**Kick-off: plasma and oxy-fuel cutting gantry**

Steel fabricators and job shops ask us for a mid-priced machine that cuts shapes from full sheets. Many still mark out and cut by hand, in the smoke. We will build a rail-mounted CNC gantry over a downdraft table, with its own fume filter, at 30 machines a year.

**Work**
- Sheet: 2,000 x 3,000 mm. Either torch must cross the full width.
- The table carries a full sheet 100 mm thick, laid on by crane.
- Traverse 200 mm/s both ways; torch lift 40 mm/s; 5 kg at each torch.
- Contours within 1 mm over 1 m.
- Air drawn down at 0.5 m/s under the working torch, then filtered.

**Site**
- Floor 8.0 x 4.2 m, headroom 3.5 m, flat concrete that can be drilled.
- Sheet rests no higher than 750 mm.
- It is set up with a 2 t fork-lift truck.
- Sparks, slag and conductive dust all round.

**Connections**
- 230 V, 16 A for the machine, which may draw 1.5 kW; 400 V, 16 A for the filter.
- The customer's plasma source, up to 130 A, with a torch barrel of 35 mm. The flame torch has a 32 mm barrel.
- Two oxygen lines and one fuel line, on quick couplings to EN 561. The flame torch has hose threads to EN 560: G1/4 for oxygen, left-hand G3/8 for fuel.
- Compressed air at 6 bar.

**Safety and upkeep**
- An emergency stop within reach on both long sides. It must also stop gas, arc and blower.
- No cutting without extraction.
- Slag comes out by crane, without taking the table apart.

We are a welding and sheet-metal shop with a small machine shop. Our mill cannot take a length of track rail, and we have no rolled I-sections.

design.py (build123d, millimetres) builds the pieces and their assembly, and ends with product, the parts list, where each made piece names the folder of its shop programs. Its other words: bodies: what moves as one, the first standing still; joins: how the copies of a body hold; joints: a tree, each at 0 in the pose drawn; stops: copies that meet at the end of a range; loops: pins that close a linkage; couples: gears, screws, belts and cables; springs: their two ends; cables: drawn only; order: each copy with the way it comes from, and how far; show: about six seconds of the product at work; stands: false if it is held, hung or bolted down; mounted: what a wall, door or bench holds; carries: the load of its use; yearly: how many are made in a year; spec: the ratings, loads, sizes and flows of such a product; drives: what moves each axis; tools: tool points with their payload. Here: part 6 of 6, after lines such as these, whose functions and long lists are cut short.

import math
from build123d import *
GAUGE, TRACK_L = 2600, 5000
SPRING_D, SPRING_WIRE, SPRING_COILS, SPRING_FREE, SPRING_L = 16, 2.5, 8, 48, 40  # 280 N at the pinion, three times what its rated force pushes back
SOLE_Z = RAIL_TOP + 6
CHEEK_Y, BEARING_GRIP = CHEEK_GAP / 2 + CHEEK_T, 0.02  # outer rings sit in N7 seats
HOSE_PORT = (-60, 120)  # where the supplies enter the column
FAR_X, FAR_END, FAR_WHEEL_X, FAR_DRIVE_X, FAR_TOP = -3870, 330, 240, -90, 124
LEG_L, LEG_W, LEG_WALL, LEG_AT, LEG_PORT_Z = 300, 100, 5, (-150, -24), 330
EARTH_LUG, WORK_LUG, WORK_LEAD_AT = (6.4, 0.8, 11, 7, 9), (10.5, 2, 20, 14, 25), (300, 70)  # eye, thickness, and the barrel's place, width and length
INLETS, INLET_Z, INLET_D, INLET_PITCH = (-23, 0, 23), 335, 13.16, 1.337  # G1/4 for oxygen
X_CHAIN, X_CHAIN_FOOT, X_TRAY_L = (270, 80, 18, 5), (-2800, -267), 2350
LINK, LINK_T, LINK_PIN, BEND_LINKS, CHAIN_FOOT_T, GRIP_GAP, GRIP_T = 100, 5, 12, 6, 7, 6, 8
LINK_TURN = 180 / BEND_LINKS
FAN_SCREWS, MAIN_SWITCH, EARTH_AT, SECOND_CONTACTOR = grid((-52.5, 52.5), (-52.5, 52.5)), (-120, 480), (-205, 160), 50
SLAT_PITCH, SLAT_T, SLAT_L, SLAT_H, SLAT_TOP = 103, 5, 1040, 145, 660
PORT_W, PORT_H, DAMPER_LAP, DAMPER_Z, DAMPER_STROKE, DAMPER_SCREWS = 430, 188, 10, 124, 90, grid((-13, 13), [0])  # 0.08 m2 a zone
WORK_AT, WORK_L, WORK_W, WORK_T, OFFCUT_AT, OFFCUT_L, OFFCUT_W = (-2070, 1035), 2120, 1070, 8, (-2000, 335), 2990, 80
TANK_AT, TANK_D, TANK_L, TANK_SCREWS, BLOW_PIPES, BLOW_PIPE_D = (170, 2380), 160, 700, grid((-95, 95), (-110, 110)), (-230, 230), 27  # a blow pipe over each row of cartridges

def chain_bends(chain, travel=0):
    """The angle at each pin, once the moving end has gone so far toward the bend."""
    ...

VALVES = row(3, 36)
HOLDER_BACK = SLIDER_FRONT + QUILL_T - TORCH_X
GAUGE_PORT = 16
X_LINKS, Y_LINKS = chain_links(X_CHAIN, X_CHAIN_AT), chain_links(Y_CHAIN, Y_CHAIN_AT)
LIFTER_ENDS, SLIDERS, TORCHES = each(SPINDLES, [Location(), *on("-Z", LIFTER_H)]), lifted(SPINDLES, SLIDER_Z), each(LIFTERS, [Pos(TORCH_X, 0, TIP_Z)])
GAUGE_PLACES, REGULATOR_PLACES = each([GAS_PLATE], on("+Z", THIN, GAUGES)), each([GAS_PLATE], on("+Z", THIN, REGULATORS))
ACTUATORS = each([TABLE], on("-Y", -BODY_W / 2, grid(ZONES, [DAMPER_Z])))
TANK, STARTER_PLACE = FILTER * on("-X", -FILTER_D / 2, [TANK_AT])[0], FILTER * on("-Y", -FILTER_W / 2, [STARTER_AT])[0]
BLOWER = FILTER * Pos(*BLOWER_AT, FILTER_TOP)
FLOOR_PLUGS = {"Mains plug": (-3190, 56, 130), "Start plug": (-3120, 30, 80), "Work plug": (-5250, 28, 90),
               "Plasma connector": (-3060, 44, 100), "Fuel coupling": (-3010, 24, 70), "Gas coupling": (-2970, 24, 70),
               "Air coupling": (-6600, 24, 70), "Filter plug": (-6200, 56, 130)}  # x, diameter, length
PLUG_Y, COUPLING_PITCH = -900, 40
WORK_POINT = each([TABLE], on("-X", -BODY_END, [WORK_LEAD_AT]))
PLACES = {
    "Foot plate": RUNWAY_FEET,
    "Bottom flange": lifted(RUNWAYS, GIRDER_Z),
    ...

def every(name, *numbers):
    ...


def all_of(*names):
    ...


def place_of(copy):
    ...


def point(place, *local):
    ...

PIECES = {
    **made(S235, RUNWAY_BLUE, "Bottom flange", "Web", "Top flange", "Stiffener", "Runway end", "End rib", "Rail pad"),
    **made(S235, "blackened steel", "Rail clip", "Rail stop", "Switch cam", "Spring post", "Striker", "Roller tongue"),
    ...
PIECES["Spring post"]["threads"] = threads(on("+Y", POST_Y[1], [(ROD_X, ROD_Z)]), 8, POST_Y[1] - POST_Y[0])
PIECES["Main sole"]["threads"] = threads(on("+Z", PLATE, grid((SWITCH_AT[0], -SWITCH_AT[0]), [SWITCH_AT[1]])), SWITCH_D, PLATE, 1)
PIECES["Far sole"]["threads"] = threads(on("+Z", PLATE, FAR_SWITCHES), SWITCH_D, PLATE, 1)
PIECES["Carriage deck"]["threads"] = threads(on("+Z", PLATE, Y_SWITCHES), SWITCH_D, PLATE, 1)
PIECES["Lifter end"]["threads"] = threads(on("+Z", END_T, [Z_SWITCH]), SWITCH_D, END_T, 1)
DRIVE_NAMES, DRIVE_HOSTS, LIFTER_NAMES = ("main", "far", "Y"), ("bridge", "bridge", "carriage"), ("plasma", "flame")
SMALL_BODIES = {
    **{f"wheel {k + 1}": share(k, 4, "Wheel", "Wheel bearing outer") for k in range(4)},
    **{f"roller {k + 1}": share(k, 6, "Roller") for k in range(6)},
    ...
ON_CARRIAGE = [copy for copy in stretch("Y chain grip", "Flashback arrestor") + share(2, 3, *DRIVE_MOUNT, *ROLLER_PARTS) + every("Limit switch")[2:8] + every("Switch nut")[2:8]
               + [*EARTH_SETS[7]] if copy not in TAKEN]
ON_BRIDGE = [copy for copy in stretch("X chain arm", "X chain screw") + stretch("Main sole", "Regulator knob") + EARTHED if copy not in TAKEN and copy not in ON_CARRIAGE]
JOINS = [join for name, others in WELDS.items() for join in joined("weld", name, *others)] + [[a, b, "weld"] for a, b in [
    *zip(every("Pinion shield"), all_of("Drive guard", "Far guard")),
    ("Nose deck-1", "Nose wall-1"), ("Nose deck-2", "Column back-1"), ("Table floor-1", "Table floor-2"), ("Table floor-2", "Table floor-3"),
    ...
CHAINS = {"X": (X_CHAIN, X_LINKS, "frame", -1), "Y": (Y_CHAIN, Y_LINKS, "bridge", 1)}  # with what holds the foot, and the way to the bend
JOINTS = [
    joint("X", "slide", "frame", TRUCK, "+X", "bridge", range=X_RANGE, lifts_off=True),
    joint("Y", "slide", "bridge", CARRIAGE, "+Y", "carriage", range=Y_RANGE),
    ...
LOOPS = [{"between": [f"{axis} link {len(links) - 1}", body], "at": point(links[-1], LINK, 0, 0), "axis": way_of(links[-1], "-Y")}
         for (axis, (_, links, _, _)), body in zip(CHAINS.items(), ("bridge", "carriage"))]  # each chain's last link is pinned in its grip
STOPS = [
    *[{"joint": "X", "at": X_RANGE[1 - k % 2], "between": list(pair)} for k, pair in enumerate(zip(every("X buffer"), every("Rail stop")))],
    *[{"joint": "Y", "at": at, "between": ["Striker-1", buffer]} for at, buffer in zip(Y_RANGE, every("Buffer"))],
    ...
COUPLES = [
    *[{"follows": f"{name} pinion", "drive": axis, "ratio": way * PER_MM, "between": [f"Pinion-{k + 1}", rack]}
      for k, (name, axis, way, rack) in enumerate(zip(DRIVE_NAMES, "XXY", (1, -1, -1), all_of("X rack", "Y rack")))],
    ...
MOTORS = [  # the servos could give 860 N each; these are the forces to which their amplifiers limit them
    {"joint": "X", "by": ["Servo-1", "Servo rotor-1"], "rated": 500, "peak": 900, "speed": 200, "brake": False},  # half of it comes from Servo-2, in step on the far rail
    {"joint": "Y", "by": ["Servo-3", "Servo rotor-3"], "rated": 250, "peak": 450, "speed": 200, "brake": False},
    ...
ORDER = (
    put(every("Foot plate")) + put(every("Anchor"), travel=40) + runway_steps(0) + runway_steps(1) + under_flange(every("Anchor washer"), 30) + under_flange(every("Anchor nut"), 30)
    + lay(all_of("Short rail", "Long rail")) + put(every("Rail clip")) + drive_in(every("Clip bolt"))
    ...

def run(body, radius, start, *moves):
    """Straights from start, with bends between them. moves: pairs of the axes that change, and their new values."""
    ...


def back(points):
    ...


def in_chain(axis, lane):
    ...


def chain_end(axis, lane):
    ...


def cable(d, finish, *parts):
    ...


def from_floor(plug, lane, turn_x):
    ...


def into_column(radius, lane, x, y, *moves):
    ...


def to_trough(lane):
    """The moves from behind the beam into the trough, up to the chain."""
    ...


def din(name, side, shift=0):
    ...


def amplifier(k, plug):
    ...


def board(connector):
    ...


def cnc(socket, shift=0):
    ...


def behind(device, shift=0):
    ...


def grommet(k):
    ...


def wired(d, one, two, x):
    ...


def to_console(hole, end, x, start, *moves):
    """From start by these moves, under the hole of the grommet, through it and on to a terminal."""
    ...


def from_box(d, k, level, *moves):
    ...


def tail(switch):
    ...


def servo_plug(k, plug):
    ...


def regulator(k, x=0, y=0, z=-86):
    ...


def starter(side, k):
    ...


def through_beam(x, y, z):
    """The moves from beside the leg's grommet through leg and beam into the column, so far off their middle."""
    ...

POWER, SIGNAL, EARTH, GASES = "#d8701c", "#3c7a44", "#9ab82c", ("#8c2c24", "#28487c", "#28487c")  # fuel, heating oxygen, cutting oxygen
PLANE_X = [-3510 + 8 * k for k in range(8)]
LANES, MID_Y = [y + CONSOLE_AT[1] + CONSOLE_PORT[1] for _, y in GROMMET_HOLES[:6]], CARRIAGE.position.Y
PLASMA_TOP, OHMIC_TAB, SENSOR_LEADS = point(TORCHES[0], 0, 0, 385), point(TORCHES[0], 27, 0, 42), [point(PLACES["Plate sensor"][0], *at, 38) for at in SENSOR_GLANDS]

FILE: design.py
CONSOLE_WIRES = [
    (6, din("Terminals", 1, -20), behind(6, 5), 5), (6, behind(6, -5), din("Breaker", 1), 5), (6, din("Breaker", -1), din("Mains filter", -1), 0),
    (6, din("Mains filter", 1, 10), din("Contactor", 1, -10), 0), (6, din("Mains filter", 1, -10), din("Power supply", 1), 2),
    (6, din("Contactor", -1, -10), din("Contactor", -1, SECOND_CONTACTOR - 10), 0),
    *[(6, din("Contactor", 1, SECOND_CONTACTOR + 8 * k - 18), amplifier(k, 0), 1 + k) for k in range(3)], *[(6, cnc(4 - k), amplifier(k, 3), 4 + k) for k in range(3)],
    (5, din("Power supply", -1, -20), din("Safety relay", -1, -6), 0), (5, din("Power supply", -1, -6), cnc(0, 15), 6),
    (4, din("Power supply", -1, 20), [point(PLACES["Cabinet fan"][0], 0, 60 + out, 19) for out in (0, 30)], 2),
    *[(4, din("Safety relay", 1, -9 + 6 * k), din("Contactor", 1, 12 + k * SECOND_CONTACTOR), 1 + k) for k in range(2)],  # coil and mirror contact
    (5, din("Safety relay", 1, 6), board("supply"), 3), (5, behind(5), din("Safety relay", -1, 6), 7),
    (7, cnc(1, 15), board("CNC"), 7), *[(4, behind(k), cnc(1, -20 + 6 * k), 4 + k % 3) for k in (0, 2, 3, 4)],
    (4, behind(1), din("Safety relay", -1), 5), (4, board("start"), cnc(3, -18), 5),
]
FRONT_LUG, CHASSIS_LUG, FLOOR_LUG, NEAR_LUG, FAR_LUG, TABLE_LUG, FILTER_LUG, DECK_LUG, *QUILL_LUGS = [point(at, EARTH_LUG[2], 0, EARTH_LUG[4]) for at in PLACES["Earth lug"]]
EARTH_WIRES = [
    wired(4, din("Terminals", -1, -25), [CHASSIS_LUG], PLANE_X[0]),
    wired(4, din("Terminals", -1, -12), [FRONT_LUG], PLANE_X[7]),
    wired(4, din("Terminals", -1, 30), [FLOOR_LUG, (*FLOOR_LUG[:2], FLOOR_LUG[2] + 30)], PLANE_X[2]),
    run("frame", 15, NEAR_LUG, "z", 60, "y", -112, "z", 3, "x", -2760, "z", 65, "x", -2725, "y", point(X_LINKS[0], 0, -72, 0)[1], "xz", (-2760, X_LINKS[0].position.Z), "x", X_CHAIN_FOOT[0]) + in_chain("X", -72)
    + to_console(10, din("Terminals", -1, 20), PLANE_X[3], chain_end("X", -72), "x", -3955, "z", SOLE_Z + HOSE_PORT[1] - 18, "y", LANES[4], "z", 885),
    run("frame", 15, NEAR_LUG, "z", 75, "xy", (-3635, -115), "z", 3, "y", TABLE_LUG[1] - 60, "yz", TABLE_LUG[1:], "x", TABLE_LUG[0]),
    run("frame", 15, FAR_LUG, "z", 60, "y", GAUGE - 150, "z", 3, "y", TABLE_LUG[1] + 60, "yz", TABLE_LUG[1:], "x", TABLE_LUG[0]),
    run("frame", 15, point(BLOWER, 35, 185, 100), "y", FILTER_LUG[1], "x", FILTER_LUG[0], "z", FILTER_LUG[2]),
    run("carriage", 15, DECK_LUG, "z", 1520, "xyz", (-4080, 530, chain_end("Y", -68)[2]), "x", chain_end("Y", -68)[0], "y", chain_end("Y", -68)[1]) + back(in_chain("Y", -68))
    + to_console(15, din("Terminals", -1, 10), PLANE_X[5], point(Y_LINKS[0], 0, -68, 0), "y", grommet(15)[0][1], "z", 955),
    *[run("carriage", 15, DECK_LUG, "z", 1680 + 8 * k, "xy", (x, y - 20), "z", 1500) + run(f"{name} slide", 15, (x, y - 20, 1250), "z", z, "y", y)
      for k, (name, (x, y, z)) in enumerate(zip(LIFTER_NAMES, QUILL_LUGS))],
]
CABLES = [
    *[cable(5, EARTH, wire) for wire in EARTH_WIRES],
    *[cable(d, "grey", wired(d, one, two, PLANE_X[plane])) for d, one, two, plane in CONSOLE_WIRES],
    cable(9, "#b9ae98", from_floor("Mains plug-1", 95, -2700), to_console(0, din("Terminals", -1), PLANE_X[1], chain_end("X", 95), "x", -3945, "z", SOLE_Z + HOSE_PORT[1], "y", LANES[0], "z", 950)),
    cable(7, "black", run("frame", 21, point(ACTUATORS[1], 30, -36, 10), "z", 5, "xy", (-2700, 150), "y", -150, "yz", point(X_LINKS[0], 0, -100, 0)[1:], "x", X_CHAIN_FOOT[0]), in_chain("X", -100),
          to_console(6, board("table"), PLANE_X[4], chain_end("X", -100), "x", -3965, "z", SOLE_Z + HOSE_PORT[1] + 20, "y", LANES[0], "z", 900)),
    cable(7, "grey", from_floor("Start plug-1", 75, -2680),
          to_console(12, cnc(3, 18), PLANE_X[7], chain_end("X", 75), "x", -3933, "z", SOLE_Z + HOSE_PORT[1] + 20, "y", grommet(12)[0][1], "z", 885)),
    cable(13, "black", run("frame", 40, point(WORK_POINT[0], WORK_LUG[2], 0, WORK_LUG[4]), "x", -3700, "xz", (-3850, 6.5), "x", FLOOR_PLUGS["Work plug"][0], "y", PLUG_Y + 200, "yz", (PLUG_Y, 14))),
    *[cable(7, "black", run("frame", 21, point(a, 30, 36, 25), "z", DAMPER_Z + 70, "x", b.position.X - 30, "z", DAMPER_Z + 36)) for a, b in zip(ACTUATORS, ACTUATORS[1:])],
    cable(14, "black", run("frame", 60, starter(-1, 0), "z", 7, "y", PLUG_Y + 200, "yz", (PLUG_Y, 28))),
    cable(6, "black", run("frame", 18, point(PLACES["Airflow switch"][0], 0, -50, 28), "z", 1040, "y", 330, "x", -6260, "xy", starter(-1, 1)[:2], "z", starter(-1, 1)[2])),
    cable(14, "black", run("frame", 60, starter(1, 0), "z", point(BLOWER, 0, 0, 140)[2], "y", BLOWER.position.Y + 320, "x", BLOWER.position.X, "y", BLOWER.position.Y + 185)),
    *[cable(6, "black", run("frame", 18, starter(1, 1), "z", 2580 + 10 * k, "x", x, "y", y, "z", z)) for k in range(2) for x, y, z in [point(TANK, TANK_D / 2 + 70, BLOW_PIPES[k], TANK_D / 2 + 20)]],
    cable(13, "#28487c", run("frame", 40, point(TANK, 0, -TANK_L / 2 - 14, TANK_D / 2 + 20), "y", 880, "z", 6.5, "y", PLUG_Y + 200, "yz", (PLUG_Y, 12))),
    cable(7, "grey", run("frame", 60, starter(-1, 1), "z", 3.5, "y", -500, "x", -2540, "yz", point(X_LINKS[0], 0, 25, 0)[1:], "x", X_CHAIN_FOOT[0]), in_chain("X", 25),
          to_console(14, board("filter"), PLANE_X[2], chain_end("X", 25), "x", -4000, "z", SOLE_Z + HOSE_PORT[1] + 22, "y", grommet(14)[0][1], "z", 895)),
    cable(20, "#4a4844", from_floor("Plasma connector-1", 50, -2660), into_column(60, 50, -4015, -20, "xz", (-4170, 900), "z", 1230, *to_trough(58)), in_chain("Y", 58),
          run("carriage", 120, chain_end("Y", 58), "y", 480, "xyz", (-4050, 440, 2010), "xy", PLASMA_TOP[:2], "z", 1750), run("plasma slide", 0, (*PLASMA_TOP[:2], PLASMA_TOP[2] + 100), "z", PLASMA_TOP[2])),
    *[cable(13, ("#7c6454", "#b9ae98", "#b9ae98")[k], from_floor(all_of("Fuel coupling", "Gas coupling")[k], lane, -2620 + 30 * k),
            into_column(40, lane, x, y, "xz", (-3770, 780), "z", 1450, "yz", (regulator(2 * k)[1], 1600), "z", regulator(0)[2], "x", regulator(0)[0]))
      for k, (lane, x, y) in enumerate(((0, -3988, -36), (-22, -3966, -10), (-45, -3920, 16)))],
    *[cable(10, GASES[k], run("bridge", 30, regulator(2 * k + 1), "x", -3730, "yz", (60 + 14 * k, 1450), "z", 1310 + 14 * k, "x", -4100, *to_trough(lane)), in_chain("Y", lane),
            run("carriage", 30, chain_end("Y", lane), "y", 575 - 14 * k, "x", -4000, "xyz", (x - 32, y, 1560), "z", z, "x", x))
      for k, lane in enumerate((8, 22, 36)) for x, y, z in [point(PLACES["Valve block"][0], -30, VALVES[k], 18)]],
    *[cable(10, GASES[k], run("carriage", 55, point(PLACES["Valve block"][0], 30, VALVES[k], 18), "x", -3755, "z", 1790 + 20 * k, "xy", (x, y), "z", 1650), run("flame slide", 0, (x, y, z + 100), "z", z))
      for k in range(3) for x, y, z in [point(TORCHES[1], 0, INLETS[k], INLET_Z + 72)]],
    *[cable(6, GASES[k], run("bridge", 0, regulator(2 * k, 28, 0, -45), "y", regulator(2 * k + 1, -28)[1])) for k in range(3)],
    *[cable(6, GASES[k], run("bridge", 18, point(at, 0, 0, -44), "x", -3450, "yz", regulator(2 * k + 1, 0, GAUGE_PORT)[1:], "x", regulator(0, z=-68)[0])) for k, at in enumerate(GAUGE_PLACES)],
    *[cable(7, colour, to_console(1 + 6 * n, amplifier(0, 1 + n), PLANE_X[n], servo_plug(0, n), "y", -145 + 12 * n, "z", 800 - 20 * n)) for n, colour in enumerate((POWER, SIGNAL))],
    *[cable(7, colour, to_console(2 + 6 * n, amplifier(1, 1 + n), PLANE_X[2 + n], servo_plug(1, n), "y", 2750 - 14 * n, *through_beam(5 - 10 * n, 0, 0), "z", 950 - 30 * n))
      for n, colour in enumerate((POWER, SIGNAL))],
    cable(5, "grey", to_console(16, din("Safety relay", -1, 10), PLANE_X[6], point(PLACES["Stop box"][0], 0, 46, 25), "z", 860, "y", 2690, *through_beam(0, -6, 6), "z", 905)),
    *[cable(4, "black", to_console(17 + k, board("limits"), PLANE_X[1 + k], tail(8 + k), "z", SOLE_Z + FAR_TOP + 3, "y", GAUGE + CHEEK_Y + 4, "x", x, "yz", (2648, SOLE_Z + LEG_PORT_Z - 6),
                                 *through_beam(2 - 4 * k, 6, -6), "z", 915 + 25 * k)) for k, x in enumerate((-3900, -4020))],
    *[cable(7, colour, run("carriage", 21, servo_plug(2, n), "x", chain_end("Y", lane)[0], "yz", (540, chain_end("Y", lane)[2]), "y", chain_end("Y", lane)[1]), back(in_chain("Y", lane)),
            to_console(3 + 6 * n, amplifier(2, 1 + n), PLANE_X[4 + n], point(Y_LINKS[0], 0, lane, 0), "y", LANES[3], "z", 935 - 30 * n)) for n, (colour, lane) in enumerate(((POWER, -55), (SIGNAL, -40)))],
    cable(9, "grey", from_box(9, 0, 1600, "xyz", (-4050, 520, chain_end("Y", -12)[2]), "x", chain_end("Y", -12)[0], "y", chain_end("Y", -12)[1]), back(in_chain("Y", -12)),
          to_console(4, board("carriage"), PLANE_X[6], point(Y_LINKS[0], 0, -12, 0), "y", LANES[4], "z", 925)),
    cable(7, "grey", run("carriage", 21, point(PLACES["Junction box"][0], -46, 0, 30), "x", -4030, "z", 1560, "xyz", (-4070, 500, chain_end("Y", -26)[2]), "x", chain_end("Y", -26)[0], "y", chain_end("Y", -26)[1]),
          back(in_chain("Y", -26)), to_console(13, cnc(2, 18), PLANE_X[6], point(Y_LINKS[0], 0, -26, 0), "y", grommet(13)[0][1], "z", 965)),
    cable(4, "black", to_console(11, board("limits"), PLANE_X[3], tail(0), "z", 636, "x", -3610, "z", 800)),
    cable(4, "black", to_console(5, board("limits"), PLANE_X[5], tail(1), "z", 636, "x", -4190, "yz", (LANES[5], 890))),
    *[cable(6, "black", from_box(6, 8 + k, 1710 + 10 * k, "xy", point(at)[:2], "z", point(at, 0, 0, 134)[2])) for k, at in enumerate(PLACES["Lifter motor"])],
    *[cable(4, "black", from_box(4, 1 + k, 1425 + 8 * k, "xy", tail(2 + k)[:2], "z", tail(2 + k)[2])) for k in range(2)],
    *[cable(3, "black", from_box(3, 4 + 2 * k, 1490 + 6 * k, "xy", (-3900, MID_Y - 5 + 10 * k), "x", x, "z", z - 12, "y", y, "z", z)) for k in range(2) for x, y, z in [tail(4 + 2 * k)]],
    *[cable(3, "black", from_box(3, 5 + 2 * k, z + 12, "xy", (-3900, MID_Y - 10 + 20 * k), "x", x + 20, "y", y, "x", x, "z", z)) for k in range(2) for x, y, z in [tail(5 + 2 * k)]],
    cable(6, "black", from_box(6, 10, 1430, "xy", (-3880, 668), "xy", point(PLACES["Valve block"][0])[:2], "z", point(PLACES["Valve block"][0], 0, 0, 76)[2])),
    cable(4, "black", run("carriage", 12, point(PLACES["Junction box"][0], 46, 0, 30), "x", -3888, "z", 1400, "y", SENSOR_LEADS[0][1], "x", SENSOR_LEADS[0][0], "z", SENSOR_LEADS[0][2])),
    cable(3, "black", run("carriage", 9, SENSOR_LEADS[1], "z", 1710, "xy", (OHMIC_TAB[0] + 8, OHMIC_TAB[1]), "z", 1500),
          run("plasma slide", 9, (OHMIC_TAB[0] + 8, OHMIC_TAB[1], 1250), "z", OHMIC_TAB[2] + 40, "xz", (OHMIC_TAB[0], OHMIC_TAB[2] + 15), "z", OHMIC_TAB[2])),
    *[cable(4, "black", from_box(4, (3, 11)[k], 1700, "xy", (x, y), "z", 1500), run(f"{name} slide", 0, (x, y, 1250), "z", z))
      for k, name in enumerate(LIFTER_NAMES) for x, y, z in [(point(PLACES["Breakaway holder"][0], HOLDER_BACK + 23, 14, 17), point(TORCHES[1], 0, 38, 92))[k]]],
]


def moves(*steps):
    """Steps of (seconds, goals), split wherever a link enters a chain's bend, with the links' angles. Two hinges in each bend follow the grip."""
    show, now = [], dict.fromkeys(CHAINS, 0)
    for seconds, goals in steps:
        spans = {name: (now.get(name, 0), goal) for name, goal in goals.items()}
        cuts = {round((s - a) / (b - a), 6) for axis, (a, b) in spans.items() if axis in CHAINS for s in range(LINK, TRACK_L, 2 * LINK) if min(a, b) < s < max(a, b)}
        for before, part in zip([0, *sorted(cuts)], [*sorted(cuts), 1]):
            move = {name: round(a + part * (b - a), 2) for name, (a, b) in spans.items()}
            for axis, (chain, _, _, way) in CHAINS.items():
                drawn, start, end = (chain_bends(chain, way * at) for at in (0, now[axis], move.get(axis, now[axis])))
                bent = [k for k in range(len(end)) if min(start[k], end[k]) > LINK_TURN - 0.01]
                move.update({f"{axis} link {k + 1}": round(end[k] - drawn[k], 3) for k in range(len(end)) if k not in (bent[0], bent[-1])})
            show.append({"move": move, "seconds": round(seconds * (part - before), 3), "steady": True})
            now.update(move)
    return show


CUT_DOWN, PIERCE = 4 + SLAT_TOP + WORK_T - TORCHES[0].position.Z, 8  # cutting height, and how much higher the torch pierces
SHOW = moves((1.5, {"X": 2100, "Y": 300, "damper 4": DAMPER_STROKE, "blower": 720}), (0.5, {"Z plasma": CUT_DOWN + PIERCE}), (0.2, {"Z plasma": CUT_DOWN}),
             (0.5, {"X": 2500}), (0.3, {"Y": 500}), (0.5, {"X": 2100}), (0.3, {"Y": 300}), (0.4, {"Z plasma": 0}),
             (0.9, {"X": 900, "Y": 900, "damper 4": 0, "damper 2": DAMPER_STROKE}), (0.4, {"Z flame": CUT_DOWN + PIERCE}), (0.5, {"Y": 500}), (0.4, {"Z flame": 0}))
product = {
    "name": "CNC plasma and oxy-fuel cutting gantry with downdraft table",
    "yearly": 30,
    "pieces": PIECES,
    "bodies": {"frame": [], "bridge": ON_BRIDGE, "carriage": ON_CARRIAGE, **SMALL_BODIES},
    "joins": JOINS,
    "joints": JOINTS,
    "stops": STOPS,
    "loops": LOOPS,
    "couples": COUPLES,
    "drives": MOTORS,
    "springs": [{"copy": spring, "from": [host, point(place_of(spring), 0, 0, SPRING_L)], "to": [f"{name} swing", point(place_of(spring))]}
                for spring, name, host in zip(every("Mesh spring"), DRIVE_NAMES, DRIVE_HOSTS)],
    "tools": [{"on": torch, "at": point(at), "payload_kg": 5} for torch, at in zip(all_of("Plasma torch", "Flame torch"), TORCHES)],
    "cables": CABLES,
    "order": ORDER,
    "show": SHOW,
    "carries": [{"on": every("Slat"), "newtons": 46000}],  # a full plate, 100 thick
    "stands": False,
    "mounted": all_of("Foot plate", "Anchor", "X tray", "Tray anchor", "Chain anchor"),  # the floor holds them
    "spec": {"grams": 3800000, "volts": 230, "watts": 1500},
}
